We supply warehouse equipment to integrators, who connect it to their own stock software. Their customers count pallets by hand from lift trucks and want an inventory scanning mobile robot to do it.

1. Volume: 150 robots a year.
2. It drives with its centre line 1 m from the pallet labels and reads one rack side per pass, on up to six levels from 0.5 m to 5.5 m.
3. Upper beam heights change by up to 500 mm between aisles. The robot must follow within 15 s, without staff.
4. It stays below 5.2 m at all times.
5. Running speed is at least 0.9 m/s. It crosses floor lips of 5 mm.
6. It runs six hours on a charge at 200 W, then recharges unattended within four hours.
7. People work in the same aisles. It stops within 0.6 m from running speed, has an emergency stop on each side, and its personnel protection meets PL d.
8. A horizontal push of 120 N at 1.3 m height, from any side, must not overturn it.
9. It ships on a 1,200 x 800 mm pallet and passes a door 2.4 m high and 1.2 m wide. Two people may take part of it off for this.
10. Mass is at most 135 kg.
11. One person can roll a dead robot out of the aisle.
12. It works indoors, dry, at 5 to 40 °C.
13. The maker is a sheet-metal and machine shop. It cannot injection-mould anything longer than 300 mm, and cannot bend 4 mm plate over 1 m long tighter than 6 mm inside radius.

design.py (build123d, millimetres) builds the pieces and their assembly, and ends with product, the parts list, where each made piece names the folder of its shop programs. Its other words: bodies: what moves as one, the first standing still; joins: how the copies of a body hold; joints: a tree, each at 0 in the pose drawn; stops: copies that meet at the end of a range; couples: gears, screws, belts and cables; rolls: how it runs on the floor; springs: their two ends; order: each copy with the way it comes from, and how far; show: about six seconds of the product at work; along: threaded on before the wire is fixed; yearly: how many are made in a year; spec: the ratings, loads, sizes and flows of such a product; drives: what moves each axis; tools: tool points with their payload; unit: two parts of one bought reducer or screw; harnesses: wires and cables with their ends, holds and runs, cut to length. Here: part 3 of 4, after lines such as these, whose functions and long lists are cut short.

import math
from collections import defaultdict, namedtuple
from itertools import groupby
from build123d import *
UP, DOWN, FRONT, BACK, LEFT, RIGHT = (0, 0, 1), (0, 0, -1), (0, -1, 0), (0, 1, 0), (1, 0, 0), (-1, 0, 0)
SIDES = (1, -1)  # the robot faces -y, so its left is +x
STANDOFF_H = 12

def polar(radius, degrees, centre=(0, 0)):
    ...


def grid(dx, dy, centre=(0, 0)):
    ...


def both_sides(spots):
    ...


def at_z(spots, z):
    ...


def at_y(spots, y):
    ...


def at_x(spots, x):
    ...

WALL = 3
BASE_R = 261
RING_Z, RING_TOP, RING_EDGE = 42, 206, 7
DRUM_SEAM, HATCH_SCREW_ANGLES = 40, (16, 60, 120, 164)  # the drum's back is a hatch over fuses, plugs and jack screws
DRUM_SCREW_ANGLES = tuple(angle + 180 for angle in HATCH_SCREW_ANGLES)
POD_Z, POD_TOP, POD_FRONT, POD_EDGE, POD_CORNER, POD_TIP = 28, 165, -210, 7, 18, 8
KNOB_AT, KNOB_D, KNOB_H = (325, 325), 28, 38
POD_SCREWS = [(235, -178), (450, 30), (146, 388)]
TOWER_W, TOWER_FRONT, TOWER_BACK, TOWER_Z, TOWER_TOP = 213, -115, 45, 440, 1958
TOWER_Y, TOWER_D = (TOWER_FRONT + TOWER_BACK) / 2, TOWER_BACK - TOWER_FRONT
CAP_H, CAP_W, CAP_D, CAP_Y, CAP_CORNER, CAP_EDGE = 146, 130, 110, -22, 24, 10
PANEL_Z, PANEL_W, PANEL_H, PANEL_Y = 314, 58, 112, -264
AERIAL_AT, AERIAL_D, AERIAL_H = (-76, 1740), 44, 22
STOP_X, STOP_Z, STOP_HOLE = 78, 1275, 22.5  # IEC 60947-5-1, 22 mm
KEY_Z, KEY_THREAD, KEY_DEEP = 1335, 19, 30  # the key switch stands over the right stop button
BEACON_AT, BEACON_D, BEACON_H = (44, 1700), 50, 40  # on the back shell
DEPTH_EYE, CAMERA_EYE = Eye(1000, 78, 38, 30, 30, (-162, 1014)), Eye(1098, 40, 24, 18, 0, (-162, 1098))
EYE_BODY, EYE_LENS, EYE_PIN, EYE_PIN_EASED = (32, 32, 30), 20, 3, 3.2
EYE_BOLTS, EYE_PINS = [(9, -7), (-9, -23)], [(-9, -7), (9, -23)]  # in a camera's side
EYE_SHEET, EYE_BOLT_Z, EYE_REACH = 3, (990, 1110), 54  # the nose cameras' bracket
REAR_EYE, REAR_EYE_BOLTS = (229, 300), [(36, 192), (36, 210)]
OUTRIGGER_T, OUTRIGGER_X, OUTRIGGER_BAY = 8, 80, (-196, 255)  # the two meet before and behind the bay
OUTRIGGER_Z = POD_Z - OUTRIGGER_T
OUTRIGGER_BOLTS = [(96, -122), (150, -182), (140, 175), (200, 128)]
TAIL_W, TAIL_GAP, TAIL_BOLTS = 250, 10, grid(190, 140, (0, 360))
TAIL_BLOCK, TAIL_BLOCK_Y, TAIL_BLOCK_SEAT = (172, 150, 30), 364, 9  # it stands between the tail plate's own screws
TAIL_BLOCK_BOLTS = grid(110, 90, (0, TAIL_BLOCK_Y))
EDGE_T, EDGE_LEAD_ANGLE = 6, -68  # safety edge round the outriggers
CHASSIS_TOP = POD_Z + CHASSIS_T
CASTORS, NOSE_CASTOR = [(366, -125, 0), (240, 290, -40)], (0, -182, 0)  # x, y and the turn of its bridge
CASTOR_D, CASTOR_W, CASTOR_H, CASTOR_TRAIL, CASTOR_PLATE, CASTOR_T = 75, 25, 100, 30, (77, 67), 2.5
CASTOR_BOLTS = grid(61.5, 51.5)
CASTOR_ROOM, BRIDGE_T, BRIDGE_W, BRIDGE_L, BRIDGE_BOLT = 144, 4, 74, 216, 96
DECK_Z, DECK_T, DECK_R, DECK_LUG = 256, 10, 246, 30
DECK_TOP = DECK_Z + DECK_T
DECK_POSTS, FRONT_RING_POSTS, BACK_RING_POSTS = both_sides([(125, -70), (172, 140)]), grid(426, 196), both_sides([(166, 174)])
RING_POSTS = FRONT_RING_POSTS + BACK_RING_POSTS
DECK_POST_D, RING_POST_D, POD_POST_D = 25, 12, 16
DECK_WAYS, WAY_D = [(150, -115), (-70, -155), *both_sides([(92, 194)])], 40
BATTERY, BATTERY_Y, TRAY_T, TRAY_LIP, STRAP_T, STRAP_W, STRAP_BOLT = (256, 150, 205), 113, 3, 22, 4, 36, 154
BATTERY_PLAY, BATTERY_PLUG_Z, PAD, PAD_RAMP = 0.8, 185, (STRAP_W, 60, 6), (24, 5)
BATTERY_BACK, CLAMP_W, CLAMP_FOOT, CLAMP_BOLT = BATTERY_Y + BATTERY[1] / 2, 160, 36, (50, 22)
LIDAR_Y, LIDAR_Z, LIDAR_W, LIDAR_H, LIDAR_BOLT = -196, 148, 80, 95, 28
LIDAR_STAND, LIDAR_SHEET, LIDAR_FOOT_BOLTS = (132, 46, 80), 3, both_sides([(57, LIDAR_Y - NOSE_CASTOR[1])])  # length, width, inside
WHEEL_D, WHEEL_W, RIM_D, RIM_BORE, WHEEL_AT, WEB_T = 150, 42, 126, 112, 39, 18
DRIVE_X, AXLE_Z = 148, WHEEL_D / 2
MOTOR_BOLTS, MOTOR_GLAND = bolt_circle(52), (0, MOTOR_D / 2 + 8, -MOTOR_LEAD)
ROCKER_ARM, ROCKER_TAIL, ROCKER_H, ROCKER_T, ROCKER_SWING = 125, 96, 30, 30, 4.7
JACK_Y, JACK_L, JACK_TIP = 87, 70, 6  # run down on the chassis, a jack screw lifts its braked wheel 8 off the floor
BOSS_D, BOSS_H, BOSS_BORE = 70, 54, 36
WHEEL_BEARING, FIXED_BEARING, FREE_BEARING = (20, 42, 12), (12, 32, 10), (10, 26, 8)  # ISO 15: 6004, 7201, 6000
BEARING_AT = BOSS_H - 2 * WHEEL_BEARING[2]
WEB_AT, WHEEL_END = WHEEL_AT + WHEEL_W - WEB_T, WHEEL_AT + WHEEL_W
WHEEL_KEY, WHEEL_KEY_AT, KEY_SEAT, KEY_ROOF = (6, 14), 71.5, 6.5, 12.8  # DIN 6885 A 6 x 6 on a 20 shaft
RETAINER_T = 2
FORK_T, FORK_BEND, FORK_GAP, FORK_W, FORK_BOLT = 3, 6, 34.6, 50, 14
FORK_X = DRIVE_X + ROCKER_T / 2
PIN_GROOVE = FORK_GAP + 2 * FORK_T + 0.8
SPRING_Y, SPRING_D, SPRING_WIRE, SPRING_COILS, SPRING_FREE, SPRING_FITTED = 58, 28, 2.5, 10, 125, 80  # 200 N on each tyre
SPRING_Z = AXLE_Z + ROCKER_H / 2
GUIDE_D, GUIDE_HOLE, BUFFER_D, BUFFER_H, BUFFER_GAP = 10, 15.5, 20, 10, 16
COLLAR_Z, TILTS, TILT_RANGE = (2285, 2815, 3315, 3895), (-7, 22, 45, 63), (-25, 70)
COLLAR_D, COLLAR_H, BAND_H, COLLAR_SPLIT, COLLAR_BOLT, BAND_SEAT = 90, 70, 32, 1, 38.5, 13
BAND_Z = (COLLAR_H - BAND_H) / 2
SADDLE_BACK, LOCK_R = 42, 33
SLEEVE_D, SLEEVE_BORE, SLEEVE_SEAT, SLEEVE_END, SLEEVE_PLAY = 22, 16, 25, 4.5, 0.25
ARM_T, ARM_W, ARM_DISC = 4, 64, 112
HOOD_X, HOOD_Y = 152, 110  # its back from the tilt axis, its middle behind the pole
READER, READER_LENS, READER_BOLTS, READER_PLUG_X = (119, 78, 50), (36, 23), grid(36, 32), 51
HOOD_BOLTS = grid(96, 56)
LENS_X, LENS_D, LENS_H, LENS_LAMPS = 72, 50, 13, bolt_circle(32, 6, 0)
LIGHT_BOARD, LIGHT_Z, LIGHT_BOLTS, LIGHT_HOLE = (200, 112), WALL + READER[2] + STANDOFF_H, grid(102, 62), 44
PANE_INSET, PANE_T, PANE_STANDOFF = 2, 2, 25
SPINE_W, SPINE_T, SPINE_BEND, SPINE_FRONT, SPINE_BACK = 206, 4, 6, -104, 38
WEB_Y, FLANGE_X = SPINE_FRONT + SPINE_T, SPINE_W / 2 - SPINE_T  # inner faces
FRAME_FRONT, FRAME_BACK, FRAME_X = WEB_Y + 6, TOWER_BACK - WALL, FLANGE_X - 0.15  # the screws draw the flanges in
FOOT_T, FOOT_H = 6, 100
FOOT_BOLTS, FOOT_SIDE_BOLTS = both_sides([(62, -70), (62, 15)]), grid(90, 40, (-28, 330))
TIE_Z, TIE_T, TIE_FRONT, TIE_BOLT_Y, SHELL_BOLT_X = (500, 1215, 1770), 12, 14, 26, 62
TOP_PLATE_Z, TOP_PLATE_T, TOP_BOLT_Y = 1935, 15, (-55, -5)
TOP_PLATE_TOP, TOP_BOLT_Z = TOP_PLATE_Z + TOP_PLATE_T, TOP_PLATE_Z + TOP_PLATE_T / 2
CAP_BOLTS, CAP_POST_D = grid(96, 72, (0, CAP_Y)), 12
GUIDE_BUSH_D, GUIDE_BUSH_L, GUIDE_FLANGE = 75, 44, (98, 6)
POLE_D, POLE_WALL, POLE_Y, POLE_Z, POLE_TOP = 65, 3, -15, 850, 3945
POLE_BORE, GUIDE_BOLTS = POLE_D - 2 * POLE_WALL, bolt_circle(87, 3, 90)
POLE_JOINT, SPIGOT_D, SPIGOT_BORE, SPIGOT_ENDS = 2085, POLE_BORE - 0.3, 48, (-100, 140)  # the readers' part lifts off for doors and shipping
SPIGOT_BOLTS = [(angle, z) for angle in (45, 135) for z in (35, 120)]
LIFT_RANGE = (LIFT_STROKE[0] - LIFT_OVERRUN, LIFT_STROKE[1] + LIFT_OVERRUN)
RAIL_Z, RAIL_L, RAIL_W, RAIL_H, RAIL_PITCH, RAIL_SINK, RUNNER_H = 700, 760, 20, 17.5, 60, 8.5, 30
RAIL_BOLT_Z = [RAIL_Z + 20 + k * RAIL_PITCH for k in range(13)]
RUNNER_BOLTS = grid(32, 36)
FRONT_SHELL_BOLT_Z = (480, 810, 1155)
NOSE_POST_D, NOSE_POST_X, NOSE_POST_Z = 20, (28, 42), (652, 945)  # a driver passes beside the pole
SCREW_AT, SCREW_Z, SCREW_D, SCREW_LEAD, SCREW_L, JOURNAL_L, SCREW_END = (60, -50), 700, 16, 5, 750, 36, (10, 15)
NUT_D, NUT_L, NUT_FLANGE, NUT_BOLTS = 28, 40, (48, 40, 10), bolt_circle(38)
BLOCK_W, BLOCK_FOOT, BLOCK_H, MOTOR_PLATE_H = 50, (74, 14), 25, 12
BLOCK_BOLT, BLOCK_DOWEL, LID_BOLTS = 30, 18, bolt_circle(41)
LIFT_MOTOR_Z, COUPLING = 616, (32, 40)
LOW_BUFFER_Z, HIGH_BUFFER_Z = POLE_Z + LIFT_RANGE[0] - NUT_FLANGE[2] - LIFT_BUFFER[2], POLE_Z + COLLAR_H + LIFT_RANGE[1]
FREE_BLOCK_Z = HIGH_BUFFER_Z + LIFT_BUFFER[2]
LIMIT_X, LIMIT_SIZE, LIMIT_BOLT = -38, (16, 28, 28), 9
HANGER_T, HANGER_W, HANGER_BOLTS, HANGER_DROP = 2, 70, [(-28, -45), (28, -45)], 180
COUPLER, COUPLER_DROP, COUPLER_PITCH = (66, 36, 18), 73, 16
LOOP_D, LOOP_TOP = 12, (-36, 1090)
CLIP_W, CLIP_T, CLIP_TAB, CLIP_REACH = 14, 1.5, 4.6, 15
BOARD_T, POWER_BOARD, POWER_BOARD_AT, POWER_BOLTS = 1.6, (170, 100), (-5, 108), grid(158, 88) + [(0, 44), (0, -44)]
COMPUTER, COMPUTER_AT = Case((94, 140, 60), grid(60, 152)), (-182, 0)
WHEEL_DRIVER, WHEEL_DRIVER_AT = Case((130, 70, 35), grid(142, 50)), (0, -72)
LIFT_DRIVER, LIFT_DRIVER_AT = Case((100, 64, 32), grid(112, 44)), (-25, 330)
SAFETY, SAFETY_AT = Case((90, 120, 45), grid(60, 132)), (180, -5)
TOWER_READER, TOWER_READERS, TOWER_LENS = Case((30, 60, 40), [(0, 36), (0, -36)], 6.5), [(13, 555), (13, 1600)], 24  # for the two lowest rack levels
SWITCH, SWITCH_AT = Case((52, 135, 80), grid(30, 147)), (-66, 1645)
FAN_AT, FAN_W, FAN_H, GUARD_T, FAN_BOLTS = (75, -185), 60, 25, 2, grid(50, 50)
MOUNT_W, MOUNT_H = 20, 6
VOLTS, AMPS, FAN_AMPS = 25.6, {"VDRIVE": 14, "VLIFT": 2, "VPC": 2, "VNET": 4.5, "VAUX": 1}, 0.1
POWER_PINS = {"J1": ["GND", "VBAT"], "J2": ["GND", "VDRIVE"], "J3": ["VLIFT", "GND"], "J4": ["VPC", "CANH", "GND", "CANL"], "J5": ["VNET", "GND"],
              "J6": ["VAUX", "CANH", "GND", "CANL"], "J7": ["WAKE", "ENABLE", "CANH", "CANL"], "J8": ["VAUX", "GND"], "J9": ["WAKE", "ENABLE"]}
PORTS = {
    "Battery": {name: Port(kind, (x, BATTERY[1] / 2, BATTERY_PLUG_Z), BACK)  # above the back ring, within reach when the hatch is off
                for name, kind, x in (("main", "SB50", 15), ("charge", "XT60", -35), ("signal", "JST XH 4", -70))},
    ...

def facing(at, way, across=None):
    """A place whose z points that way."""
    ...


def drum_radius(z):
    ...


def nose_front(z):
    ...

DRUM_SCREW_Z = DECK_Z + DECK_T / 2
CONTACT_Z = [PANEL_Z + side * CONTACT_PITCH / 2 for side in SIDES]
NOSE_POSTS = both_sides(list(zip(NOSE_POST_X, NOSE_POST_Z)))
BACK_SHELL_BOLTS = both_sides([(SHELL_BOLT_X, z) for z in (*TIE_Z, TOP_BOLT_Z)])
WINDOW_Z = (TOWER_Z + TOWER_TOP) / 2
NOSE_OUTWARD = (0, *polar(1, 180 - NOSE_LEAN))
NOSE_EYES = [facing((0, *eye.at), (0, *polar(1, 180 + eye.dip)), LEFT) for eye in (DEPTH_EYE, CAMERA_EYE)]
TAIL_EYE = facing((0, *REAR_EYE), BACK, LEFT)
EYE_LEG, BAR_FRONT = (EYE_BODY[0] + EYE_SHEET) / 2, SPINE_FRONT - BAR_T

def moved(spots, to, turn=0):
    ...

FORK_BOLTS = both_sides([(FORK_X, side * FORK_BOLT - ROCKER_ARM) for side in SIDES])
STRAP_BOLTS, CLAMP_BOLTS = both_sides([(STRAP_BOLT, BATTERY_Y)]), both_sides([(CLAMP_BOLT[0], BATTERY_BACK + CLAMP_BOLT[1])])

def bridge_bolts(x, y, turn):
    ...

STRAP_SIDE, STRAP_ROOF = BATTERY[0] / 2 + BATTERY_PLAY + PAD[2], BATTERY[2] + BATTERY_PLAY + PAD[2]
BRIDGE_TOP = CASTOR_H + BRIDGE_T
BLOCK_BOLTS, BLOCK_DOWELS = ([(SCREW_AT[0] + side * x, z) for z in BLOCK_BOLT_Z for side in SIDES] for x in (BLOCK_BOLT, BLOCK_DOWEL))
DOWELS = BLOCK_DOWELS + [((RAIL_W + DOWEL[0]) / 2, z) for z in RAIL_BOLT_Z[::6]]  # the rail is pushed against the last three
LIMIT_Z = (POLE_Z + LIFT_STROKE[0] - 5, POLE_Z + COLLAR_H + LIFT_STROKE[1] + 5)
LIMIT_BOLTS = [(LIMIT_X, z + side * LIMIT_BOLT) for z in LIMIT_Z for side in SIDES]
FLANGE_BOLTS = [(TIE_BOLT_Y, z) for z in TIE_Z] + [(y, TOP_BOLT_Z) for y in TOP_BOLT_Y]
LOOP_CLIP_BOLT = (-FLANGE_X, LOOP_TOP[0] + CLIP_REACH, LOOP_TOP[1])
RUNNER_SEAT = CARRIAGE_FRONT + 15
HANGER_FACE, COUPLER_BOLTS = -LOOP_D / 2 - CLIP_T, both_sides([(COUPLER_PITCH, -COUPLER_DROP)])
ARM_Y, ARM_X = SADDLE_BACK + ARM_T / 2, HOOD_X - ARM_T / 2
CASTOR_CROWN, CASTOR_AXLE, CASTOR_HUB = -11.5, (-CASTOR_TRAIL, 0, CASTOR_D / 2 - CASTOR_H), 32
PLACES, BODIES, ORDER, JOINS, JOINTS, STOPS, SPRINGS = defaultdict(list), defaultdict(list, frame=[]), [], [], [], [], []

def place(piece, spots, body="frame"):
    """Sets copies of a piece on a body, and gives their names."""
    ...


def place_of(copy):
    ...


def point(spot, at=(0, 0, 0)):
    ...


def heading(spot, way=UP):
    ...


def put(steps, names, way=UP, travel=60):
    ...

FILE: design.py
def fit(steps, piece, spots, way=UP, travel=60, body="frame", join=None):
    """Copies of a piece that come from one way; join is (copy, kind)."""
    names = place(piece, spots, body)
    put(steps, names, way, travel)
    JOINS.extend([name, *join] for name in names if join)
    return names[0]


def fasten(steps, piece, spots, way, body="frame", travel=30):
    """Screws, nuts or washers, with their heads to that way."""
    return fit(steps, piece, [facing(spot, way) for spot in spots], way, travel, body)


def mount(steps, name, group, way=UP, travel=100):
    """A group that was built aside."""
    steps += [{"group": name, "steps": group}, {"put": ["@" + name], "from": list(way), "travel": travel}]


def bearing(steps, kind, spot, way, travel, housing, shaft):
    rings = place(f"{kind} outer ring", spot, housing) + place(f"{kind} inner ring", spot, shaft)
    put(steps, rings, way, travel)
    return rings


def hinge(name, on, at, axis, **more):
    JOINTS.append({"name": name, "type": "hinge", "on": on, "moves": name, "at": list(at), "axis": list(axis), **more})


def stick_mounts(steps, host):
    """The tie mounts on a piece."""
    for way, row in groupby((name for name in TIES if TIES[name].host == host), lambda name: TIES[name].way):
        names = list(row)
        fit(steps, "Tie mount", [facing(TIES[name].at, way, TIES[name].along) for name in names], way, 8, join=(host, "glue"))
        MOUNTS.update(zip(names, steps[-1]["put"]))


def build_chassis():
    fit(ORDER, "Chassis", (0, 0, POD_Z))
    fit(ORDER, "Pivot fork", at_z(both_sides([(FORK_X, -ROCKER_ARM)]), CHASSIS_TOP))
    fasten(ORDER, "Cap screw M6x10", at_z(FORK_BOLTS, CHASSIS_TOP + FORK_T), UP, travel=70)
    fit(ORDER, "Deck post", at_z(DECK_POSTS, CHASSIS_TOP))
    fasten(ORDER, "Button screw M8x20", at_z(DECK_POSTS, POD_Z), DOWN)
    fit(ORDER, "Ring post", at_z(RING_POSTS, CHASSIS_TOP))
    fasten(ORDER, "Button screw M5x16", at_z(RING_POSTS, POD_Z), DOWN)


def build_castor(name, x, y, turn):
    steps, swivel, wheel = [], f"{name} swivel", f"{name} castor"
    seat, trailing = Pos(x, y, CASTOR_H) * Rot(0, 0, turn), Pos(x, y, CASTOR_H) * Rot(0, 0, -90)
    fit(steps, "Castor bridge", seat * Pos(0, 0, POD_Z - CASTOR_H))
    put(steps, place("Castor plate", seat) + place("Castor fork", trailing, swivel) + place("Castor wheel", trailing, wheel), DOWN, 90)
    fasten(steps, "Button screw M8x16", [point(seat, at) for at in at_z(CASTOR_BOLTS, BRIDGE_T)], UP)
    for bolt in CASTOR_BOLTS:  # in from the side, over the wheel
        nut = place("Lock nut M8", facing(point(seat, (*bolt, -CASTOR_T)), DOWN))
        steps.append({"put": nut, "path": [[0, 0, -10], heading(seat, (bolt[0] / 2, 3 * bolt[1], 0))]})
    hinge(swivel, "frame", point(seat), UP)
    hinge(wheel, swivel, point(trailing, CASTOR_AXLE), LEFT)
    return steps


def build_outrigger(side, hand):
    steps, posts = [], [(side * x, y) for x, y in [*POD_SCREWS, KNOB_AT]]
    spot = Pos(0, 0, OUTRIGGER_Z) if side > 0 else Pos(0, 0, POD_Z) * Rot(0, 180, 0)
    plate = fit(steps, "Outrigger", spot)
    fit(steps, "Safety edge", spot, travel=20, join=(plate, "glue"))
    for end, (x, y, turn) in zip(("front", "rear"), CASTORS):
        mount(steps, f"{hand} {end} castor unit", build_castor(f"{hand} {end}", side * x, y, side * turn))
        fasten(steps, "Cap screw M8x12", at_z(bridge_bolts(side * x, y, side * turn), POD_Z + BRIDGE_T), UP)
    fit(steps, "Pod post", at_z(posts, POD_Z))
    fasten(steps, "Button screw M5x16", at_z(posts, OUTRIGGER_Z), DOWN)
    mount(ORDER, f"{hand} outrigger", steps, DOWN, 160)
    fasten(ORDER, "Cap screw M8x14", [(side * x, y, CHASSIS_TOP) for x, y in OUTRIGGER_BOLTS], UP)


def join_outriggers():
    """The tail plate joins them behind; in front the nose castor does, which takes the mast's lean in a stop and carries the lidar."""
    fit(ORDER, "Tail plate", (0, 0, POD_Z))
    fasten(ORDER, "Button screw M6x16", at_z(TAIL_BOLTS, OUTRIGGER_Z), DOWN)
    castor, lidar, feet = build_castor("nose", *NOSE_CASTOR), [], moved(LIDAR_FOOT_BOLTS, NOSE_CASTOR[:2])
    fit(lidar, "Lidar bracket", (0, LIDAR_Y, BRIDGE_TOP))
    fit(lidar, "Lidar", (0, LIDAR_Y, LIDAR_Z))
    fasten(lidar, "Button screw M4x10", at_z(both_sides([(LIDAR_BOLT, LIDAR_Y)]), LIDAR_Z - LIDAR_SHEET), DOWN)
    mount(castor, "lidar unit", lidar)
    fasten(castor, "Cap screw M4x16", at_z(feet, BRIDGE_TOP + LIDAR_SHEET), UP)
    fasten(castor, "Lock nut M4", at_z(feet, CASTOR_H), DOWN)
    stick_mounts(castor, NOSE_BRIDGE)
    mount(ORDER, "nose castor unit", castor, UP, 240)
    fasten(ORDER, "Cap screw M8x12", at_z(bridge_bolts(*NOSE_CASTOR), POD_Z + BRIDGE_T), UP)


def build_drive(side, hand):
    rocker, wheel, out, inward, steps, hub_steps = f"{hand} rocker", f"{hand} wheel", (side, 0, 0), (-side, 0, 0), [], []
    face = facing((side * DRIVE_X, 0, AXLE_Z), out, BACK)
    arm = fit(steps, "Rocker", face, body=rocker)
    fit(steps, "Pivot bush", face * Pos(-ROCKER_ARM, 0, ROCKER_T), out, 30, rocker, (arm, "press"))
    fit(steps, "Pivot bush", face * Pos(-ROCKER_ARM, 0, 0) * Rot(180, 0, 0), inward, 30, rocker, (arm, "press"))
    for k in range(2):
        bearing(steps, "Wheel bearing", face * Pos(0, 0, BEARING_AT + k * WHEEL_BEARING[2]), out, 40, rocker, wheel)
    axle = fit(steps, "Axle", face, inward, 90, wheel)
    put(steps, place("Wheel motor", face * Rot(0, 0, 90 - side * 90), rocker) + place("Wheel motor shaft", face, wheel), inward, 40)
    fit(steps, "Bearing retainer", face * Pos(0, 0, BOSS_H), out, 40, rocker)
    fasten(steps, "Cap screw M5x65", [point(face, at) for at in at_z(MOTOR_BOLTS, BOSS_H + RETAINER_T)], out, rocker, 75)
    fit(steps, "Wheel spacer", face * Pos(0, 0, BOSS_H), out, 40, wheel)
    fit(steps, "Wheel key", face * Pos(KEY_SEAT, 0, WHEEL_KEY_AT), BACK, 20, wheel)
    hub = fit(hub_steps, "Wheel hub", face, body=wheel)
    fit(hub_steps, "Tyre", face * Pos(0, 0, WHEEL_AT), inward, 50, wheel, (hub, "glue"))
    mount(steps, f"{hand} tyred wheel", hub_steps, out, 60)
    fasten(steps, "Wheel washer", [point(face, (0, 0, WHEEL_END))], out, wheel)
    end_screw = fasten(steps, "Button screw M8x20", [point(face, (0, 0, WHEEL_END + 2))], out, wheel)
    JOINS.append([end_screw, axle, "glue"])  # thread locker
    fasten(steps, "Jack screw", [(side * FORK_X, JACK_Y, AXLE_Z - ROCKER_H / 2 - JACK_TIP + JACK_L)], UP, rocker, 45)
    guide_at, pivot = (side * FORK_X, SPRING_Y), (side * FORK_X, -ROCKER_ARM, AXLE_Z)
    low = fit(ORDER, "Buffer", (*guide_at, CHASSIS_TOP))
    mount(ORDER, f"{hand} drive", steps, UP, 280)
    pin = facing(pivot, out, DOWN) * Pos(0, 0, FORK_GAP / 2 + FORK_T)
    fit(ORDER, "Pivot pin", pin, out)
    fit(ORDER, "E-clip", pin * Pos(0, 0, -PIN_GROOVE - 1.2), UP, 30)
    high = fit(ORDER, "Buffer", (*guide_at, SPRING_Z + BUFFER_GAP), travel=160)
    spring = fit(ORDER, "Wheel spring", (*guide_at, SPRING_Z), travel=180)
    guide = fit(ORDER, "Spring guide", (*guide_at, CHASSIS_TOP), travel=230)
    fasten(ORDER, "Button screw M6x16", [(*guide_at, POD_Z)], DOWN)
    JOINS.extend([buffer, guide, "press"] for buffer in (low, high))  # stretched over it
    hinge(rocker, "frame", pivot, LEFT, range=[-ROCKER_SWING, ROCKER_SWING])  # the wheel drops where the floor falls away
    hinge(wheel, rocker, point(face, (0, 0, BEARING_AT + WHEEL_BEARING[2])), LEFT)
    STOPS.extend({"joint": rocker, "at": at, "between": [arm, buffer]} for at, buffer in ((-ROCKER_SWING, low), (ROCKER_SWING, high)))
    SPRINGS.append({"copy": spring, "from": [rocker, [*guide_at, SPRING_Z]], "to": ["frame", [*guide_at, SPRING_Z + SPRING_FITTED]]})


def fit_case(steps, piece, case, spot, travel=120):
    fit(steps, piece, spot, heading(spot), travel)
    fasten(steps, "Button screw M4x10", [point(spot, at) for at in at_z(case.bolts, case.flange)], heading(spot), travel=travel)


def fit_eye(steps, piece, spot):
    fit(steps, piece, spot, RIGHT, 20)
    fasten(steps, "Cap screw M3x8", [point(spot, at) for at in at_x(EYE_BOLTS, EYE_BODY[0] / 2 + EYE_SHEET)], LEFT, travel=15)


def build_battery_bay():
    floor, strap = CHASSIS_TOP + TRAY_T, []
    fit(ORDER, "Battery tray", (0, BATTERY_Y, CHASSIS_TOP), travel=240)
    hoop = fit(strap, "Battery strap", (0, BATTERY_Y, floor))
    for (x, z), way in (((0, STRAP_ROOF), DOWN), ((STRAP_SIDE, PAD[1]), RIGHT), ((-STRAP_SIDE, PAD[1]), LEFT)):
        fit(strap, "Battery guide", facing((x, BATTERY_Y, floor + z), way, BACK), way, 10, join=(hoop, "glue"))
    mount(ORDER, "strap unit", strap, UP, 240)
    fasten(ORDER, "Cap screw M6x14", at_z(STRAP_BOLTS, floor + STRAP_T), UP, travel=240)


def build_base():
    fit_case(ORDER, "Wheel driver", WHEEL_DRIVER, Pos(*WHEEL_DRIVER_AT, CHASSIS_TOP), 240)
    fit(ORDER, "Front ring", (0, 0, 0), travel=230)  # for service its ends spring apart over the wheels
    fasten(ORDER, "Cover screw M5x12", at_z(FRONT_RING_POSTS, RING_TOP), UP)
    deck = fit(ORDER, "Deck", (0, 0, DECK_Z))
    fasten(ORDER, "Cap screw M8x25", at_z(DECK_POSTS, DECK_TOP), UP)
    fit(ORDER, "Grommet", at_z(DECK_WAYS, DECK_TOP), join=(deck, "snap"))
    fit(ORDER, "Spine foot", (0, 0, DECK_TOP))
    fasten(ORDER, "Button screw M8x16", at_z(FOOT_BOLTS, DECK_TOP + FOOT_T), UP)


def build_lift():
    """The ball screw with its bearings, carriage and motor."""
    steps, block, hanger, steady, motor, nut_z = [], [], [], [], [], SCREW_Z - 2 * FIXED_BEARING[2]
    put(steps, place("Ball screw", (*SCREW_AT, SCREW_Z), "lift screw") + place("Ball nut", (*SCREW_AT, POLE_Z), "mast"))
    fit(block, "Thrust block", (*SCREW_AT, SCREW_Z - BLOCK_H))
    for k in range(2):
        bearing(block, "Thrust bearing", (*SCREW_AT, nut_z + k * FIXED_BEARING[2]), UP, 30, "frame", "lift screw")
    lid = fit(block, "Thrust lid", (*SCREW_AT, SCREW_Z))
    fasten(block, "Cap screw M3x8", at_z(moved(LID_BOLTS, SCREW_AT), SCREW_Z + RETAINER_T), UP)
    low = fit(block, "Lift buffer", (*SCREW_AT, LOW_BUFFER_Z), join=(lid, "glue"))
    mount(steps, "thrust unit", block, DOWN, 100)
    lock_nut = fasten(steps, "Thin nut M12x1", [(*SCREW_AT, nut_z)], DOWN, "lift screw", 45)
    JOINS.append([lock_nut, "Ball screw-1", "glue"])  # thread locker
    carriage = fit(steps, "Mast carriage", (0, POLE_Y, POLE_Z), UP, 630, "mast")
    fasten(steps, "Cap screw M5x20", at_z(moved(NUT_BOLTS, SCREW_AT), POLE_Z - NUT_FLANGE[2]), DOWN, "mast")
    fit(hanger, "Cable hanger", (0, POLE_Y, POLE_Z), body="mast")
    fit(hanger, "Mast coupler", facing((0, POLE_Y + HANGER_FACE, POLE_Z - COUPLER_DROP), BACK, LEFT), BACK, 20, "mast")
    fasten(hanger, "Button screw M4x8", at_y(moved(COUPLER_BOLTS, (0, POLE_Z)), POLE_Y + HANGER_FACE - HANGER_T), FRONT, "mast", 15)
    mount(steps, "hanger unit", hanger, BACK, 120)
    fasten(steps, "Cap screw M5x12", at_z(moved(HANGER_BOLTS, (0, POLE_Y)), POLE_Z - HANGER_T), DOWN, "mast")
    top = fit(steady, "Steady block", (*SCREW_AT, FREE_BLOCK_Z))
    high = fit(steady, "Lift buffer", (*SCREW_AT, HIGH_BUFFER_Z), DOWN, join=(top, "glue"))
    mount(steps, "steady unit", steady)
    _, inner = bearing(steps, "Steady bearing", (*SCREW_AT, SCREW_Z + SCREW_L), UP, 30, "frame", "lift screw")
    JOINS.append([inner, "Ball screw-1", "press"])
    fit(steps, "Circlip", (*SCREW_AT, SCREW_Z + SCREW_L + FREE_BEARING[2]), UP, 20, "lift screw", ("Ball screw-1", "snap"))
    fit(steps, "Coupling", (*SCREW_AT, SCREW_Z - JOURNAL_L - COUPLING[1]), DOWN, 30, "lift screw", ("Ball screw-1", "clamp"))
    fit(motor, "Motor plate", (*SCREW_AT, LIFT_MOTOR_Z))
    put(motor, place("Lift motor", Pos(*SCREW_AT, LIFT_MOTOR_Z) * Rot(0, 0, 90)) + place("Lift motor shaft", (*SCREW_AT, LIFT_MOTOR_Z), "lift screw"), DOWN)
    fasten(motor, "Cap screw M5x20", at_z(moved(MOTOR_BOLTS, SCREW_AT), LIFT_MOTOR_Z + MOTOR_PLATE_H), UP)
    mount(steps, "lift motor unit", motor, DOWN, 40)
    STOPS.extend({"joint": "lift", "at": at, "between": pair} for at, pair in zip(LIFT_RANGE, (["Ball nut-1", low], [carriage, high])))
    return steps

def build_spine():
    steps, datum = [], []
    spine = fit(steps, "Spine", (0, 0, 0))
    bar = fit(datum, "Backing bar", facing((0, SPINE_FRONT, 0), FRONT, LEFT))
    fit(datum, "Dowel 4x16", [facing((x, BAR_FRONT + 2 * ((x, z) in BLOCK_DOWELS), z), BACK) for x, z in DOWELS], BACK, 20, join=(bar, "press"))
    mount(steps, "backing bar unit", datum, FRONT)
    runner = place("Rail runner", facing((0, WEB_Y, POLE_Z + COLLAR_H / 2), BACK, UP), "mast")
    put(steps, place("Rail", facing((0, WEB_Y, RAIL_Z), BACK, UP)) + runner, BACK, 150)
    for covered in (False, True):  # the runner is pushed aside for the screw under it
        spots = [(0, WEB_Y + RAIL_H - RAIL_SINK, z) for z in RAIL_BOLT_Z if (POLE_Z < z < POLE_Z + COLLAR_H) == covered]
        fasten(steps, "Cap screw M5x20", spots, BACK, travel=150)
    steps[-1]["aside"] = {runner[0]: [0, 0, 2 * RAIL_PITCH]}
    fit(steps, "Limit switch", [facing((LIMIT_X, WEB_Y, z), BACK, LEFT) for z in LIMIT_Z], BACK, 150)
    fasten(steps, "Cap screw M3x8", at_y(LIMIT_BOLTS, WEB_Y + 4), BACK, travel=150)
    mount(steps, "lift screw unit", build_lift(), BACK, 150)
    fasten(steps, "Cap screw M5x20", at_y(moved(RUNNER_BOLTS, (0, POLE_Z + COLLAR_H / 2)), POLE_Y + RUNNER_SEAT), BACK, "mast", 120)
    fasten(steps, "Cap screw M5x25", at_y(BLOCK_BOLTS, WEB_Y + BLOCK_FOOT[1]), BACK, travel=120)
    fit_case(steps, "Network switch", SWITCH, facing(at_y([SWITCH_AT], WEB_Y)[0], BACK, LEFT), 150)
    fit_case(steps, "Lift driver", LIFT_DRIVER, facing(at_y([LIFT_DRIVER_AT], WEB_Y)[0], BACK, LEFT), 150)
    for at in at_x(TOWER_READERS, FLANGE_X):
        fit_case(steps, "Tower reader", TOWER_READER, facing(at, RIGHT, BACK), 50)
    fit(steps, "Cross tie", [(0, 0, z - TIE_T / 2) for z in TIE_Z], BACK)
    fit(steps, "Top plate", (0, 0, TOP_PLATE_Z))
    for side in SIDES:
        fasten(steps, "Sunk screw M4x12", at_x(FLANGE_BOLTS, side * (SPINE_W / 2 - 0.12)), (side, 0, 0))
    fit(steps, "Guide bush", (0, POLE_Y, TOP_PLATE_TOP))
    fasten(steps, "Cap screw M4x16", at_z(moved(GUIDE_BOLTS, (0, POLE_Y)), TOP_PLATE_TOP + GUIDE_FLANGE[1]), UP)
    stick_mounts(steps, spine)
    mount(ORDER, "spine unit", steps, UP, 120)
    for side in SIDES:
        fasten(ORDER, "Button screw M6x10", at_x(FOOT_SIDE_BOLTS, side * SPINE_W / 2), (side, 0, 0))


def build_electrics():
    fit_case(ORDER, "Computer", COMPUTER, Pos(*COMPUTER_AT, DECK_TOP))
    fit_case(ORDER, "Safety controller", SAFETY, Pos(*SAFETY_AT, DECK_TOP))
    fit(ORDER, "Fan", (*FAN_AT, DECK_TOP))
    fit(ORDER, "Finger guard", (*FAN_AT, DECK_TOP + FAN_H))
    fasten(ORDER, "Cap screw M4x35", at_z(moved(FAN_BOLTS, FAN_AT), DECK_TOP + FAN_H + GUARD_T), UP, travel=45)
    fasten(ORDER, "Standoff", at_z(moved(POWER_BOLTS, POWER_BOARD_AT), DECK_TOP), UP)
    fit(ORDER, "Power board", (*POWER_BOARD_AT, DECK_TOP + STANDOFF_H))
    fasten(ORDER, "Cap screw M3x8", at_z(moved(POWER_BOLTS, POWER_BOARD_AT), DECK_TOP + STANDOFF_H + BOARD_T), UP)
    fit(ORDER, "Front shell", (0, TOWER_FRONT, 0), FRONT, join=("Backing bar-1", "glue"))  # bonding tape, its thickness left out
    fasten(ORDER, "Button screw M4x10", [(0, TOWER_FRONT, z) for z in FRONT_SHELL_BOLT_Z], FRONT)
    fit(ORDER, "Camera bracket", (0, 0, 0), FRONT)
    fasten(ORDER, "Button screw M4x10", [(0, BAR_FRONT - EYE_SHEET, z) for z in EYE_BOLT_Z], FRONT, travel=60)
    for piece, spot in zip(("Depth sensor", "Front camera"), NOSE_EYES):
        fit_eye(ORDER, piece, spot)
    fit(ORDER, "Rear bracket", (0, 0, 0))
    fasten(ORDER, "Button screw M4x10", at_z(REAR_EYE_BOLTS, DECK_TOP + EYE_SHEET), UP, travel=60)
    fit_eye(ORDER, "Depth sensor", TAIL_EYE)
    for host in ("Deck-1", "Front shell-1"):
        stick_mounts(ORDER, host)


def fit_battery():
    """For service it comes out the same way, over the tail plate, with hatch, pods, tail block and back ring off."""
    fit(ORDER, "Battery", (0, BATTERY_Y, CHASSIS_TOP + TRAY_T), BACK, 450)
    fit(ORDER, "Battery clamp", (0, BATTERY_BACK, CHASSIS_TOP + TRAY_T), BACK, 70)
    fasten(ORDER, "Cap screw M6x14", at_z(CLAMP_BOLTS, CHASSIS_TOP + TRAY_T + STRAP_T), UP)
    ORDER.append({"put": place("Back ring", (0, 0, 0)), "path": [[0, 0, 40], [0, 130, 40]]})
    fasten(ORDER, "Cover screw M5x12", at_z(BACK_RING_POSTS, RING_TOP + 0.06), UP, travel=15)  # this shallow piece forms a little thicker
    fit(ORDER, "Tail block", (0, 0, POD_Z + OUTRIGGER_T))
    fasten(ORDER, "Cap screw M6x16", at_z(TAIL_BLOCK_BOLTS, POD_Z + OUTRIGGER_T + TAIL_BLOCK_SEAT), UP, travel=60)


def build_covers():
    nose, drum, cap = [], [], []
    shell = fit(nose, "Nose", (0, 0, 0))
    for name, x, z in zip(("Long nose post", "Short nose post"), NOSE_POST_X, NOSE_POST_Z):
        fit(nose, name, [facing((side * x, SPINE_FRONT, z), FRONT, LEFT) for side in SIDES], BACK, 120, join=(shell, "glue"))
    for name, eye in (("Camera bezel", CAMERA_EYE), ("Depth bezel", DEPTH_EYE)):
        fit(nose, name, facing((0, nose_front(eye.z), eye.z), NOSE_OUTWARD, LEFT), NOSE_OUTWARD, 20, join=(shell, "glue"))
    mount(ORDER, "nose unit", nose, FRONT, 150)
    fasten(ORDER, "Tapping screw 4.2x16", at_y(NOSE_POSTS, WEB_Y), BACK)
    fit(ORDER, "Left window", facing((SPINE_W / 2, TOWER_Y, WINDOW_Z), LEFT, BACK), LEFT, join=("Spine-1", "glue"))  # foam tape, its thickness left out
    fit(ORDER, "Right window", facing((-SPINE_W / 2, TOWER_Y, WINDOW_Z), RIGHT, FRONT), RIGHT, join=("Spine-1", "glue"))
    fit(drum, "Drum", (0, 0, 0))
    fit(drum, "Charge panel", (0, 0, PANEL_Z), FRONT)
    fit(drum, "Charge contact", [facing((0, PANEL_Y, z), FRONT, LEFT) for z in CONTACT_Z], FRONT, 35)
    for piece, gap in CONTACT_STACK.items():
        fasten(drum, piece, [(0, contact_seat(z) + gap, z) for z in CONTACT_Z], BACK)
    mount(ORDER, "drum unit", drum, FRONT, 320)
    screw_drum(DRUM_SCREW_ANGLES)
    fasten(ORDER, "Aerial", [(SPINE_W / 2 + WALL, *AERIAL_AT)], LEFT)
    fasten(ORDER, "Thin nut M12x1", [(FLANGE_X, *AERIAL_AT)], RIGHT)
    lid = fit(cap, "Tower cap", (0, 0, TOWER_TOP))
    fit(cap, "Cap post", at_z(CAP_BOLTS, TOP_PLATE_TOP), DOWN, CAP_H + 10, join=(lid, "glue"))
    mount(ORDER, "cap unit", cap)
    fasten(ORDER, "Tapping screw 4.2x25", at_z(CAP_BOLTS, TOP_PLATE_Z), DOWN)


def screw_drum(angles):
    for a in angles:
        fasten(ORDER, "Cover screw M4x12", [(*polar(drum_radius(DRUM_SCREW_Z - 4), a), DRUM_SCREW_Z)], (*polar(1, a), 0))


# On a charge stud: the wave washer follows the plastic's creep, and the ring terminal lies between the nuts, metal on metal
CONTACT_STACK, TERMINAL_T = {"Washer M6": 0, "Wave washer M6": 1.6, "Nut M6": 2.1, "Lock nut M6": 8.1}, 0.8


def contact_seat(z):
    return WALL - drum_radius(z + 7)


def clamp_pole(steps, spot, half, pole):
    """Two bands draw the pole into a saddle or the carriage."""
    way = heading(spot, FRONT)
    fit(steps, "Collar band", [spot * Pos(0, 0, side * BAND_Z - BAND_H / 2) for side in SIDES], way, 70, "mast", (pole, "clamp"))
    fasten(steps, "Collar screw M5x25", [point(spot, at) for at in at_y(grid(2 * COLLAR_BOLT, 2 * BAND_Z), -BAND_SEAT)], way, "mast", 60)
    JOINS.append([half, pole, "clamp"])


def build_reader(mast, number, z, tilt):
    body, steps, collar = f"tilt {number}", [], Pos(0, POLE_Y, z)
    swing = collar * Rot(0, -tilt, 0)
    back = swing * Pos(HOOD_X, HOOD_Y) * Rot(0, 90, 0)
    ahead, behind = heading(back), heading(back, DOWN)
    saddle = fit(mast, "Collar saddle", collar * Pos(0, 0, -COLLAR_H / 2), BACK, 60, "mast")
    clamp_pole(mast, collar, saddle, "Pole-1")
    fit(steps, "Reader hood", back, body=body)
    fit(steps, "Code reader", back * Pos(0, 0, WALL), ahead, 100, body)
    fasten(steps, "Hood screw M4x10", [point(back, at) for at in at_z(HOOD_BOLTS, 0)], behind, body)
    fit(steps, "Heat plate", back, behind, 20, body)
    arm = fit(steps, "Tilt arm", swing, behind, 30, body)
    fasten(steps, "Cap screw M4x16", [point(back, at) for at in at_z(READER_BOLTS, -ARM_T)], behind, body)
    fasten(steps, "Standoff", [point(back, at) for at in at_z(LIGHT_BOLTS, LIGHT_Z - STANDOFF_H)], ahead, body, 55)
    board = fit(steps, "Light board", back * Pos(0, 0, LIGHT_Z), ahead, 50, body)
    fit(steps, "Lens cluster", [back * Pos(side * LENS_X, 0, LIGHT_Z + BOARD_T) for side in SIDES], ahead, 40, body, (board, "glue"))
    fasten(steps, "Long standoff", [point(back, at) for at in at_z(LIGHT_BOLTS, LIGHT_Z + BOARD_T)], ahead, body, 40)
    pane = back * Pos(0, 0, LIGHT_Z + BOARD_T + PANE_STANDOFF)
    fit(steps, "Reader pane", pane, ahead, 20, body)
    fasten(steps, "Button screw M3x6", [point(pane, at) for at in at_z(LIGHT_BOLTS, PANE_T)], ahead, body)
    fit(mast, "Tilt sleeve", facing(point(collar, (0, SADDLE_BACK - SLEEVE_PLAY, 0)), BACK), BACK, 30, "mast")
    mount(mast, f"reader {number}", steps, BACK, 60)
    locks = both_sides([(LOCK_R, z)])
    fasten(mast, "Washer M6", at_y(locks, POLE_Y + SADDLE_BACK + ARM_T), BACK, "mast")
    lock = fasten(mast, "Cap screw M6x16", at_y(locks, POLE_Y + SADDLE_BACK + ARM_T + 1.6), BACK, "mast")
    fasten(mast, "Reader plug", [point(back, (READER_PLUG_X, 0, WALL))], behind, body)
    ends = [end - tilt for end in TILT_RANGE]
    hinge(body, "mast", point(collar, (0, ARM_Y, 0)), FRONT, range=ends, holds_by=[arm, saddle])
    STOPS.extend({"joint": body, "at": end, "between": [arm, lock]} for end in ends)


def build_mast():
    """The pole with its readers and their cables is built lying on the bench. Without it the robot stands 2.1 m high."""
    foot, mast, joint = [], [], Pos(0, POLE_Y, POLE_JOINT)
    tube = fit(foot, "Pole foot", (0, POLE_Y, POLE_Z), body="mast")
    fit(foot, "Pole spigot", joint, UP, 110, "mast", (tube, "glue"))
    mount(ORDER, "pole foot unit", foot, UP, TOWER_TOP + CAP_H - POLE_Z + 20)
    clamp_pole(ORDER, Pos(0, POLE_Y, POLE_Z + COLLAR_H / 2) * Rot(0, 0, 180), "Mast carriage-1", tube)
    JOINTS.append({"name": "lift", "type": "slide", "on": "frame", "moves": "mast", "at": [0, POLE_Y, POLE_Z], "axis": list(UP), "range": list(LIFT_RANGE)})
    hinge("lift screw", "frame", (*SCREW_AT, SCREW_Z - FIXED_BEARING[2]), UP)
    moving, fixed = facing((0, POLE_Y + HANGER_FACE, POLE_Z - HANGER_DROP), BACK, RIGHT), facing(LOOP_CLIP_BOLT, LEFT, BACK)
    for clip, screw, body in ((moving, "Button screw M4x12", "mast"), (fixed, "Button screw M4x8", "frame")):
        fit(ORDER, "Cable clip", clip, heading(clip), 20, body)
        fasten(ORDER, screw, [point(clip, (0, 0, CLIP_TAB))], heading(clip), body, 20)
    ORDER.append({"put": place("Lock nut M4", facing(point(moving, (0, 0, -HANGER_T)), FRONT), "mast"), "path": [[0, -12, 0], [-50, 0, 0], [0, 100, 0]]})
    pole = fit(mast, "Pole", joint, body="mast")
    for number, (z, tilt) in enumerate(zip(COLLAR_Z, TILTS), 1):
        build_reader(mast, number, z, tilt)
    fit(mast, "Pole plug", (0, POLE_Y, POLE_TOP), body="mast", join=(pole, "press"))
    mount(ORDER, "reader mast", mast, UP, SPIGOT_ENDS[1] + 20)
    for angle, z in SPIGOT_BOLTS:
        fasten(ORDER, "Pole screw M4x8", [point(joint, (*polar(POLE_D / 2 - 0.32, angle), z))], (*polar(1, angle), 0), "mast")


def close_up():
    steps, buttons = [], both_sides([(STOP_X, STOP_Z)])
    shell = fit(steps, "Back shell", Pos(0, TOWER_BACK) * Rot(0, 0, 180))
    spots = [facing(at, BACK, LEFT) for at in at_y(buttons, TOWER_BACK)]  # one within reach of each side
    fit(steps, "Stop button", spots, BACK)
    fasten(steps, "Stop ring nut", at_y(buttons, FRAME_BACK), FRONT)
    fit(steps, "Stop contacts", spots, FRONT)
    for piece, (x, z) in (("Key switch", (-STOP_X, KEY_Z)), ("Reset button", (STOP_X, KEY_Z)), ("Beacon", BEACON_AT)):
        fit(steps, piece, facing((x, TOWER_BACK, z), BACK, LEFT), BACK, 40)
        fasten(steps, f"{piece} nut", [(x, FRAME_BACK, z)], FRONT, travel=40)
    stick_mounts(steps, shell)
    mount(ORDER, "back shell unit", steps, BACK)
    fasten(ORDER, "Cover screw M4x12", at_y(BACK_SHELL_BOLTS, TOWER_BACK), BACK)
    fit(ORDER, "Drum hatch", (0, 0, 0), BACK, 240)
    screw_drum(HATCH_SCREW_ANGLES)
    fit(ORDER, "Left pod", (0, 0, 0), travel=450)
    fit(ORDER, "Right pod", (0, 0, 0), travel=450)
    fasten(ORDER, "Cover screw M5x12", at_z(both_sides(POD_SCREWS), POD_TOP), UP)
    fasten(ORDER, "Pod knob", at_z(both_sides([KNOB_AT]), POD_TOP), UP)


# Tie mounts: the piece they stick on, where, the way they face, the way the bundle runs
Tie = namedtuple("Tie", "host at way along")
TIE_PITCH, NOSE_BRIDGE, MOUNTS = 175, "Castor bridge-5", {}
TIE_LEVELS = range(440, 1500, TIE_PITCH)
TIES = {
    **{f"bridge {hand}": Tie(NOSE_BRIDGE, (side * (CASTOR_ROOM / 2 + BRIDGE_T), -190, 78), (side, 0, 0), UP) for side, hand in zip(SIDES, ("left", "right"))},
    "bridge top": Tie(NOSE_BRIDGE, (0, -157, BRIDGE_TOP), UP, LEFT),
    **{f"left {z}": Tie("Spine-1", (FLANGE_X, -9, z), RIGHT, UP) for z in range(TIE_LEVELS[0], TOP_PLATE_Z, TIE_PITCH)},
    "low reader": Tie("Spine-1", (FLANGE_X, 10, 700), RIGHT, UP),
    "charge": Tie("Spine-1", (-SPINE_W / 2, 20, 288), RIGHT, FRONT),
    **{f"right {z}": Tie("Spine-1", (-FLANGE_X, 4 if z < LOOP_TOP[1] else -9, z), LEFT, UP) for z in TIE_LEVELS},
    "loop": Tie("Spine-1", (-FLANGE_X, 14, 1400), LEFT, UP),
    "over switch": Tie("Spine-1", (-FLANGE_X, -30, 1820), LEFT, DOWN),
    "spine side": Tie("Spine-1", (SPINE_W / 2, -28, 330), LEFT, BACK),
    "wheel feed": Tie("Spine-1", (SPINE_W / 2, -10, 288), LEFT, BACK),
    **{f"web {z}": Tie("Spine-1", (-68, WEB_Y, z), BACK, DOWN) for z in TIE_LEVELS[-2::-1]},
    "spine top": Tie("Spine-1", (10, WEB_Y, AERIAL_AT[1]), BACK, LEFT),
    "arch": Tie("Spine-1", (0, WEB_Y, 1890), BACK, RIGHT),
    "coax": Tie("Spine-1", (-20, WEB_Y, 1625), BACK, UP),
    "crossing": Tie("Spine-1", (0, WEB_Y, 1535), BACK, RIGHT),
    "deck rear": Tie("Deck-1", (-118, 150, DECK_TOP), UP, FRONT),
    **{f"nose {z}": Tie("Front shell-1", (-66, TOWER_FRONT, z - 15), FRONT, DOWN) for z in TIE_LEVELS[3:0:-1]},
    "nose foot": Tie("Front shell-1", (-66, TOWER_FRONT, 455), FRONT, DOWN),
    **{f"shell {z}": Tie("Back shell-1", (BEACON_AT[0], FRAME_BACK, z), FRONT, UP) for z in range(540, BEACON_AT[1], TIE_PITCH)},
    "behind pole": Tie("Back shell-1", (0, FRAME_BACK, 1475), FRONT, RIGHT),
    "key": Tie("Back shell-1", (-BEACON_AT[0], FRAME_BACK, 1415), FRONT, DOWN),
}

build_chassis()
build_battery_bay()
for side, hand in zip(SIDES, ("left", "right")):
    build_outrigger(side, hand)
    build_drive(side, hand)
join_outriggers()
build_base()
build_spine()
build_electrics()
fit_battery()
build_covers()
build_mast()
close_up()


# ================================================================ wiring
# Rails, all from the battery (25.6 V, 35 A fuse, AWG8; the key wakes it, and it precharges the drivers) by way of the power board:
#   VDRIVE 14 A, 33 A peak (F1 30 A, 6 mm2): "Wheel feed" to the wheel driver, which drives both wheel motors, releases their brakes
#          and reads their encoders through the two motor leads; each phase has two cores and two contacts
#   VLIFT  2 A, 6 A peak (F2 7.5 A, AWG18): "Lift feed" to the lift driver; "Lift motor lead" and "Limits" end on it
#   VPC    2 A (F3 5 A, AWG20): "Computer feed"; the computer gives 5 V by USB to the three cameras
#   VNET   4.5 A (F4 7.5 A, AWG18): "Left tower" to the switch, which feeds the six readers by PoE; those on the pole flash their light boards
#   VAUX   1 A (F5 3 A, AWG24): the fan, and "Safety feed" to the safety controller, which supplies lidar and beacon
# CAN joins computer, battery (charge state, dock current, warning before it cuts off), safety controller and, through that, both drivers.
# Stopping: the safety controller watches both stop buttons on two channels ("Back shell"), and the lidar's protective field and both
# safety edges ("Guards"). When one trips, HALT has the drivers ramp down at 1.2 m/s2; 0.9 s later STO_A and STO_B cut their power
# The dock charges the battery at 15 A through the two contacts and the pack's own charge port (20 A fuse, AWG12).
HARNESSES = []
CORE_COLOURS = ("brown", "white", "blue", "black", "yellow", "green")
CONTROL_NETS = ("STO_A", "STO_B", "HALT", "GND", "CANH", "CANL")


def harness(name, after, ends, runs, holds=None, **conductors):
    HARNESSES.append({"name": name, "after": after, "ends": ends, "holds": holds or {}, "runs": runs, **conductors})


def socket(copy, name, **words):
    spot, port = place_of(copy), PORTS[copy.rpartition("-")[0]][name]
    return {"on": copy, "by": port.kind, "at": point(spot, port.at), "out": heading(spot, port.out), "row": heading(spot, port.row), **words}


def lead(copy, at, out, by="lead", **words):
    return {"on": copy, "by": by, "at": point(place_of(copy), at), "out": heading(place_of(copy), out), **words}


def header(reference, **words):
    return {"board": "Power board-1", "ref": reference, **words}


def tied(bundle, *names, **words):
    """Ties round a bundle of that diameter."""
    return {name: {"tie": MOUNTS[name], "along": list(TIES[name].along), **words,
                   "at": point(facing(TIES[name].at, TIES[name].way), (0, 0, MOUNT_H + bundle / 2))} for name in names}


def tie_row(name):
    return [tie for tie in TIES if tie.startswith(name)]


def along(ties):
    """A run from each tie of a row to the next."""
    return [ties[0], *[word for a, b in zip(ties, ties[1:]) for word in (round(math.dist(TIES[a].at, TIES[b].at)) + 1, b)]]


def feed_wires(reference, to, size, amps=None):
    # Pin for pin from a header of the power board. CAN is a twisted pair of its own, here laid in the bundle's twist
    nets = POWER_PINS[reference]
    amps = amps or sum(AMPS.get(net, 0) for net in nets)
    signals = {"CANH": "yellow", "CANL": "green", "WAKE": "orange", "ENABLE": "violet"}
    kinds = {"GND": (f"{size} black", amps), **{net: (f"AWG24 {colour}", 0.05) for net, colour in signals.items()}}
    return [[net, f"{reference}.{pin}", f"{to}.{pin}", *kinds.get(net, (f"{size} red", amps))] for pin, net in enumerate(nets, 1)]


def cable(kind, d, start, end, amps):
    return {"kind": kind, "d": d, "from": start, "to": end, "amps": amps}


def cored(kind, d, start, end, nets, colours, amps, first=1):
    cores = [[net, str(k + 1), str(k + first), colour, amps] for k, (net, colour) in enumerate(zip(nets, colours))]
    return {"kind": kind, "d": d, "from": start, "to": end, "cores": cores}


def safety(name, **words):
    return socket("Safety controller-1", name, keyed="label", **words)


def through(way, dx=0, dy=0):
    """Points under and over a grommet in the deck."""
    return [[way[0] + dx, way[1] + dy, z] for z in (DECK_Z - 15, DECK_TOP + 15)]


LEFT_WAY, RIGHT_WAY, MAIN_WAY, CHARGE_WAY = DECK_WAYS


def wire_drives():
    for number, (side, hand) in enumerate(zip(SIDES, ("left", "right")), 1):
        harness(f"{hand.title()} motor lead", "Wheel driver-1",
                {"motor": lead(f"Wheel motor-{number}", MOTOR_GLAND, BACK), "driver": socket("Wheel driver-1", hand, keyed="label")},
                [["motor", 365, [side * 24, -50, 180], "driver"]], cables=[cable("6x0.75 + 9x0.14 screened flex cable", 8, "motor", "driver", 7)])
    harness("Lift motor lead", "Lift driver-1", {"motor": lead("Lift motor-1", MOTOR_GLAND, BACK), "driver": socket("Lift driver-1", "motor")},
            [["motor", 155, "driver"]], cables=[cable("3x0.5 + 9x0.14 screened flex cable", 6.5, "motor", "driver", AMPS["VLIFT"])])
    harness("Wheel feed", LAST_MOUNT, {"driver": socket("Wheel driver-1", "feed", after="Wheel driver-1"), "J2": header("J2", out=list(LEFT), keyed="label")},
            [["driver", 390, [95, -110, 170], *through(LEFT_WAY, 6, -5), [135, -85, 305], "wheel feed", 125, [125, 60, 287], "J2"]], tied(9, "wheel feed"),
            wires=feed_wires("J2", "driver", "6 mm2 silicone"))
    harness("Wheel control", LAST_MOUNT, {"driver": socket("Wheel driver-1", "control", after="Wheel driver-1"), "safety": safety("wheels")},
            [["driver", 405, [100, -125, 150], *through(LEFT_WAY, -7, -6), [130, -80, 345], "safety"]],
            cables=[cored("6x0.14 screened cable", 4.5, "safety", "driver", CONTROL_NETS, CORE_COLOURS, 0.05)])
    harness("Lift feed", LAST_MOUNT, {"J3": header("J3", keyed="label"), "driver": socket("Lift driver-1", "feed")},
            [{"via": ["J3", 165, [-15, 45, 325], "driver"], "cover": "twisted"}], wires=feed_wires("J3", "driver", "AWG18"))
    harness("Lift control", LAST_MOUNT, {"safety": safety("lift"), "driver": socket("Lift driver-1", "control", keyed="label")},
            [["safety", 280, [135, 35, 362], [90, 56, 355], [35, 15, 348], "driver"]],
            cables=[cored("6x0.14 screened cable", 4.5, "safety", "driver", CONTROL_NETS, CORE_COLOURS, 0.05)])
    limits, web = {name: lead(f"Limit switch-{k}", (-LIMIT_SIZE[0] / 2, 0, 9), RIGHT) for k, name in enumerate(("low", "high"), 1)}, tie_row("web")
    harness("Limits", LAST_MOUNT, {**limits, "driver": socket("Lift driver-1", "limits", keyed="label")},
            [["high", 125, *along(web), 77, "driver"], ["low", 143, [-60, -86, 700], "web 615"]], tied(5, *web),
            cables=[cored("3x0.14 cable", 3, name, "driver", ("VSENSE", name.upper(), "GND"), ("brown", "black", "blue"), 0.02, first)
                    for name, first in zip(limits, (1, 4))])


def wire_supply():
    harness("Battery lead", LAST_MOUNT, {"pack": socket("Battery-1", "main", after="Battery-1"), "J1": header("J1", out=list(LEFT), keyed="label")},
            [["pack", 275, [50, 238, 218], *through(MAIN_WAY), [118, 170, 312], "J1"]], wires=feed_wires("J1", "pack", "AWG8 silicone", sum(AMPS.values())))
    harness("Battery signals", LAST_MOUNT, {"pack": socket("Battery-1", "signal", after="Battery-1"), "J7": header("J7")},
            [{"via": ["pack", 195, [-80, 212, 224], *through(CHARGE_WAY, 8, -4), [-82, 150, 310], "J7"], "cover": "twisted"}], wires=feed_wires("J7", "pack", "AWG24"))
    harness("Computer feed", LAST_MOUNT, {"J4": header("J4", keyed="label"), "computer": socket("Computer-1", "feed")},
            [{"via": ["J4", 210, [-95, 100, 315], [-185, 112, 286], "computer"], "cover": "twisted"}], wires=feed_wires("J4", "computer", "AWG20"))
    harness("Safety feed", LAST_MOUNT, {"J6": header("J6", keyed="label"), "safety": safety("feed")},
            [{"via": ["J6", 195, [60, 75, 330], [125, 52, 342], "safety"], "cover": "twisted"}], wires=feed_wires("J6", "safety", "AWG24"))
    harness("Fan lead", LAST_MOUNT, {"J8": header("J8", keyed="label"), "fan": lead("Fan-1", (15, FAN_W / 2, 18), BACK)},
            [{"via": ["fan", 150, [110, -110, 315], "spine side", 210, [105, 60, 325], [50, 88, 320], "J8"], "cover": "twisted"}],
            tied(3, "spine side"), wires=feed_wires("J8", "fan", "AWG24", FAN_AMPS))
    rings = {name: {"on": f"Charge contact-{k}", "by": "ring M6", "out": list(RIGHT), "row": list(BACK),
                    "at": [0, round(contact_seat(z) + CONTACT_STACK["Lock nut M6"] - TERMINAL_T, 2), z]}
             for k, (name, z) in enumerate(zip(("plus", "minus"), CONTACT_Z), 1)}
    tails = [["charge", 345, [-118, -110, z - 5], [-95, -205, z], name] for name, z in zip(rings, CONTACT_Z)]
    harness("Charge lead", "Nut M6-2", {"pack": socket("Battery-1", "charge", after="@drum unit"), **rings},  # its rings go on at the bench
            [["pack", 340, [-65, 228, 218], *through(CHARGE_WAY, -5, 5), [-105, 150, 305], "charge"], *tails], tied(8, "charge", after="@drum unit"),
            wires=[["GND", "pack.1", "minus.1", "AWG12 black silicone", 15], ["VCHARGE", "pack.2", "plus.1", "AWG12 red silicone", 15]])


def wire_sensors():
    edges = {hand: lead(f"Safety edge-{k}", (*polar(BASE_R - 1, EDGE_LEAD_ANGLE), OUTRIGGER_T / 2), (*polar(-1, EDGE_LEAD_ANGLE), 0))
             for k, hand in enumerate(("left", "right"), 1)}
    post = {"tie": "Deck post-1", "at": [*polar(DECK_POST_D / 2 + 4, -60, DECK_POSTS[0]), 180], "along": list(UP)}
    harness("Guards", "Wheel driver-1", {**edges, "lidar": lead("Lidar-1", (25, LIDAR_W / 2, 12), BACK), "safety": safety("guards", after="Safety controller-1")},
            [["right", 95, "bridge right", 125, [-60, -160, 116], "bridge top", 195, [85, -130, 120], "post", 245, *through(LEFT_WAY, -2, 9), [150, -85, 350], "safety"],
             ["left", 90, "bridge left", 170, [105, -135, 122], "post"], ["lidar", 165, [85, -112, 138], "post"]],
            {**tied(3, *tie_row("bridge")), "post": post},
            cables=[cored("4x0.25 cable", 4.5, "lidar", "safety", ("VAUX", "OSSD_A", "GND", "OSSD_B"), CORE_COLOURS, 0.3),
                    *[cored("2x0.25 cable", 3, hand, "safety", (f"EDGE_{first}", f"EDGE_{first + 1}"), CORE_COLOURS, 0.01, first) for hand, first in zip(edges, (5, 7))]])
    harness("Lidar lead", "Computer-1", {"lidar": lead("Lidar-1", (-LIDAR_W / 2, 15, 16), RIGHT), "computer": socket("Computer-1", "lidar", keyed="label")},
            [["lidar", 290, *through(RIGHT_WAY, -7), [-115, -160, 310], [-154, -125, 292], "computer"]], cables=[cable("Cat6 cable", 4.5, "lidar", "computer", 0.1)])
    eyes, nose = {"depth": "Depth sensor-1", "camera": "Front camera-1"}, tie_row("nose")
    harness("Nose", LAST_MOUNT,
            {**{name: socket(copy, "usb", keyed="label") for name, copy in eyes.items()},
             **{f"{name} port": socket("Computer-1", name, keyed="label") for name in eyes}},
            [["depth", 100, nose[0]], ["camera", 170, [-68, -130, 1040], nose[0]], along(nose),
             [nose[-1], 245, [-72, -128, 372], [-140, -140, 328], "depth port"], [nose[-1], 280, [-70, -138, 370], [-160, -150, 335], "camera port"]],
            tied(8, *nose), cables=[cable("USB cable", 4, name, f"{name} port", 0.7) for name in eyes])
    harness("Rear camera lead", LAST_MOUNT, {"camera": socket("Depth sensor-2", "usb"), "computer": socket("Computer-1", "rear", keyed="label")},
            [["camera", 118, "deck rear", 68, "computer"]], tied(4, "deck rear"), cables=[cable("USB cable", 4, "camera", "computer", 0.7)])


def wire_back_shell():
    """It is wired on the bench, and comes off with its harness once two plugs under the hatch are drawn."""
    shell, fitted = tie_row("shell"), "@back shell unit"
    terminals = {"by": "spring", "row": list(LEFT), "pitch": 4}
    ends = {"safety": safety("panel", after=fitted), "J9": header("J9", keyed="label", after=fitted),
            **{hand: lead(f"Stop contacts-{k}", (0, -19, -40), FRONT, **terminals) for k, hand in enumerate(("left", "right"), 1)},
            "switch": lead("Key switch-1", (0, 0, -KEY_DEEP), DOWN, **terminals), "reset": lead("Reset button-1", (0, 0, -KEY_DEEP), DOWN, **terminals),
            "beacon": lead("Beacon-1", (0, 0, -13), DOWN)}
    links = [("TEST_A", "safety.1", "left.1", "brown"), ("LOOP_A", "left.2", "right.1", "brown"), ("STOP_A", "right.2", "safety.2", "white"),
             ("TEST_B", "safety.3", "left.3", "blue"), ("LOOP_B", "left.4", "right.3", "blue"), ("STOP_B", "right.4", "safety.4", "grey"),
             ("VAUX", "safety.5", "reset.1", "red"), ("RESET", "safety.6", "reset.2", "violet"), ("AMBER", "safety.7", "beacon.1", "yellow"),
             ("GREEN", "safety.8", "beacon.2", "green"), ("SOUNDER", "safety.9", "beacon.3", "orange"), ("GND", "safety.10", "beacon.4", "black")]
    harness("Back shell", MOUNTS["key"], ends,
            [["safety", 170, [115, 62, 355], "fork"], ["J9", 210, [-30, 85, 340], "fork"], {"via": ["fork", 135, *along(shell[:5])], "cover": "braid"},
             [*along(shell[4:]), 130, [50, 14, 1675], "beacon"], [shell[4], 125, [52, 22, 1300], [66, 8, 1318], "left"], [shell[4], 140, [50, 24, 1315], [66, 2, 1338], "reset"],
             [shell[5], 85, "behind pole", 85, "key"], ["key", 135, [-60, 8, 1335], "right"], ["key", 105, [-66, 4, 1360], "switch"]],
            {"fork": {"at": [BEACON_AT[0], 32, 410], "along": list(UP)}, **tied(7, *shell[:5]), **tied(5, *shell[5:], "behind pole", "key")},
            wires=[[*link, f"AWG24 {colour}", 0.1] for *link, colour in links] + feed_wires("J9", "switch", "AWG24"))


def wire_tower():
    left, right = tie_row("left"), tie_row("right")
    readers = {f"tower {k}": socket(f"Tower reader-{k}", "net") for k in (1, 2)}
    harness("Left tower", LAST_MOUNT,
            {"J5": header("J5", keyed="label"), "switch": socket("Network switch-1", "feed"), **readers,
             **{f"{name} port": socket("Network switch-1", name, keyed="label") for name in readers}},
            [["J5", 210, [30, 55, 335], [80, 5, 385], *along(left), 165, [60, -70, 1888], "arch", 165, [-65, -75, 1885], "over switch"],
             ["left 1490", 145, "crossing", 175, [-55, -60, 1538], [-56, -5, 1555], "switch"],
             ["tower 1", 96, *along(["low reader", "left 790"])], ["tower 2", 200, [82, 0, 1750], "left 1840"],
             ["over switch", 185, [-66, 0, 1750], [-58, 26, 1705], "tower 1 port"], ["over switch", 180, [-84, 0, 1750], [-76, 26, 1705], "tower 2 port"]],
            {**tied(7, *left, "arch", "over switch"), **tied(5, "crossing", "low reader")}, wires=feed_wires("J5", "switch", "AWG18"),
            cables=[cable("Cat6 cable", 4.5, name, f"{name} port", 0.2) for name in readers])
    harness("Right tower", LAST_MOUNT,
            {"net": socket("Computer-1", "net", keyed="label"), "radio": socket("Computer-1", "radio"), "switch": socket("Network switch-1", "net", keyed="label"),
             "aerial": lead("Aerial-1", (0, 0, -16), DOWN, "SMA", after="Thin nut M12x1-2")},
            [["net", 290, [-140, 135, 320], [-84, 55, 360], "right 440"], ["radio", 225, [-120, 108, 325], [-80, 55, 372], "right 440"], along(right),
             ["right 1490", 190, [-88, 22, 1620], "switch"], ["right 1490", 185, "coax", 137, [-24, -92, 1715], "spine top", 70, "aerial"]],
            {**tied(7, *right), **tied(3, "coax", "spine top")},
            cables=[cable("Cat6 cable", 4.5, "net", "switch", 0.1), cable("coax", 2.8, "radio", "aerial", 0.1)])
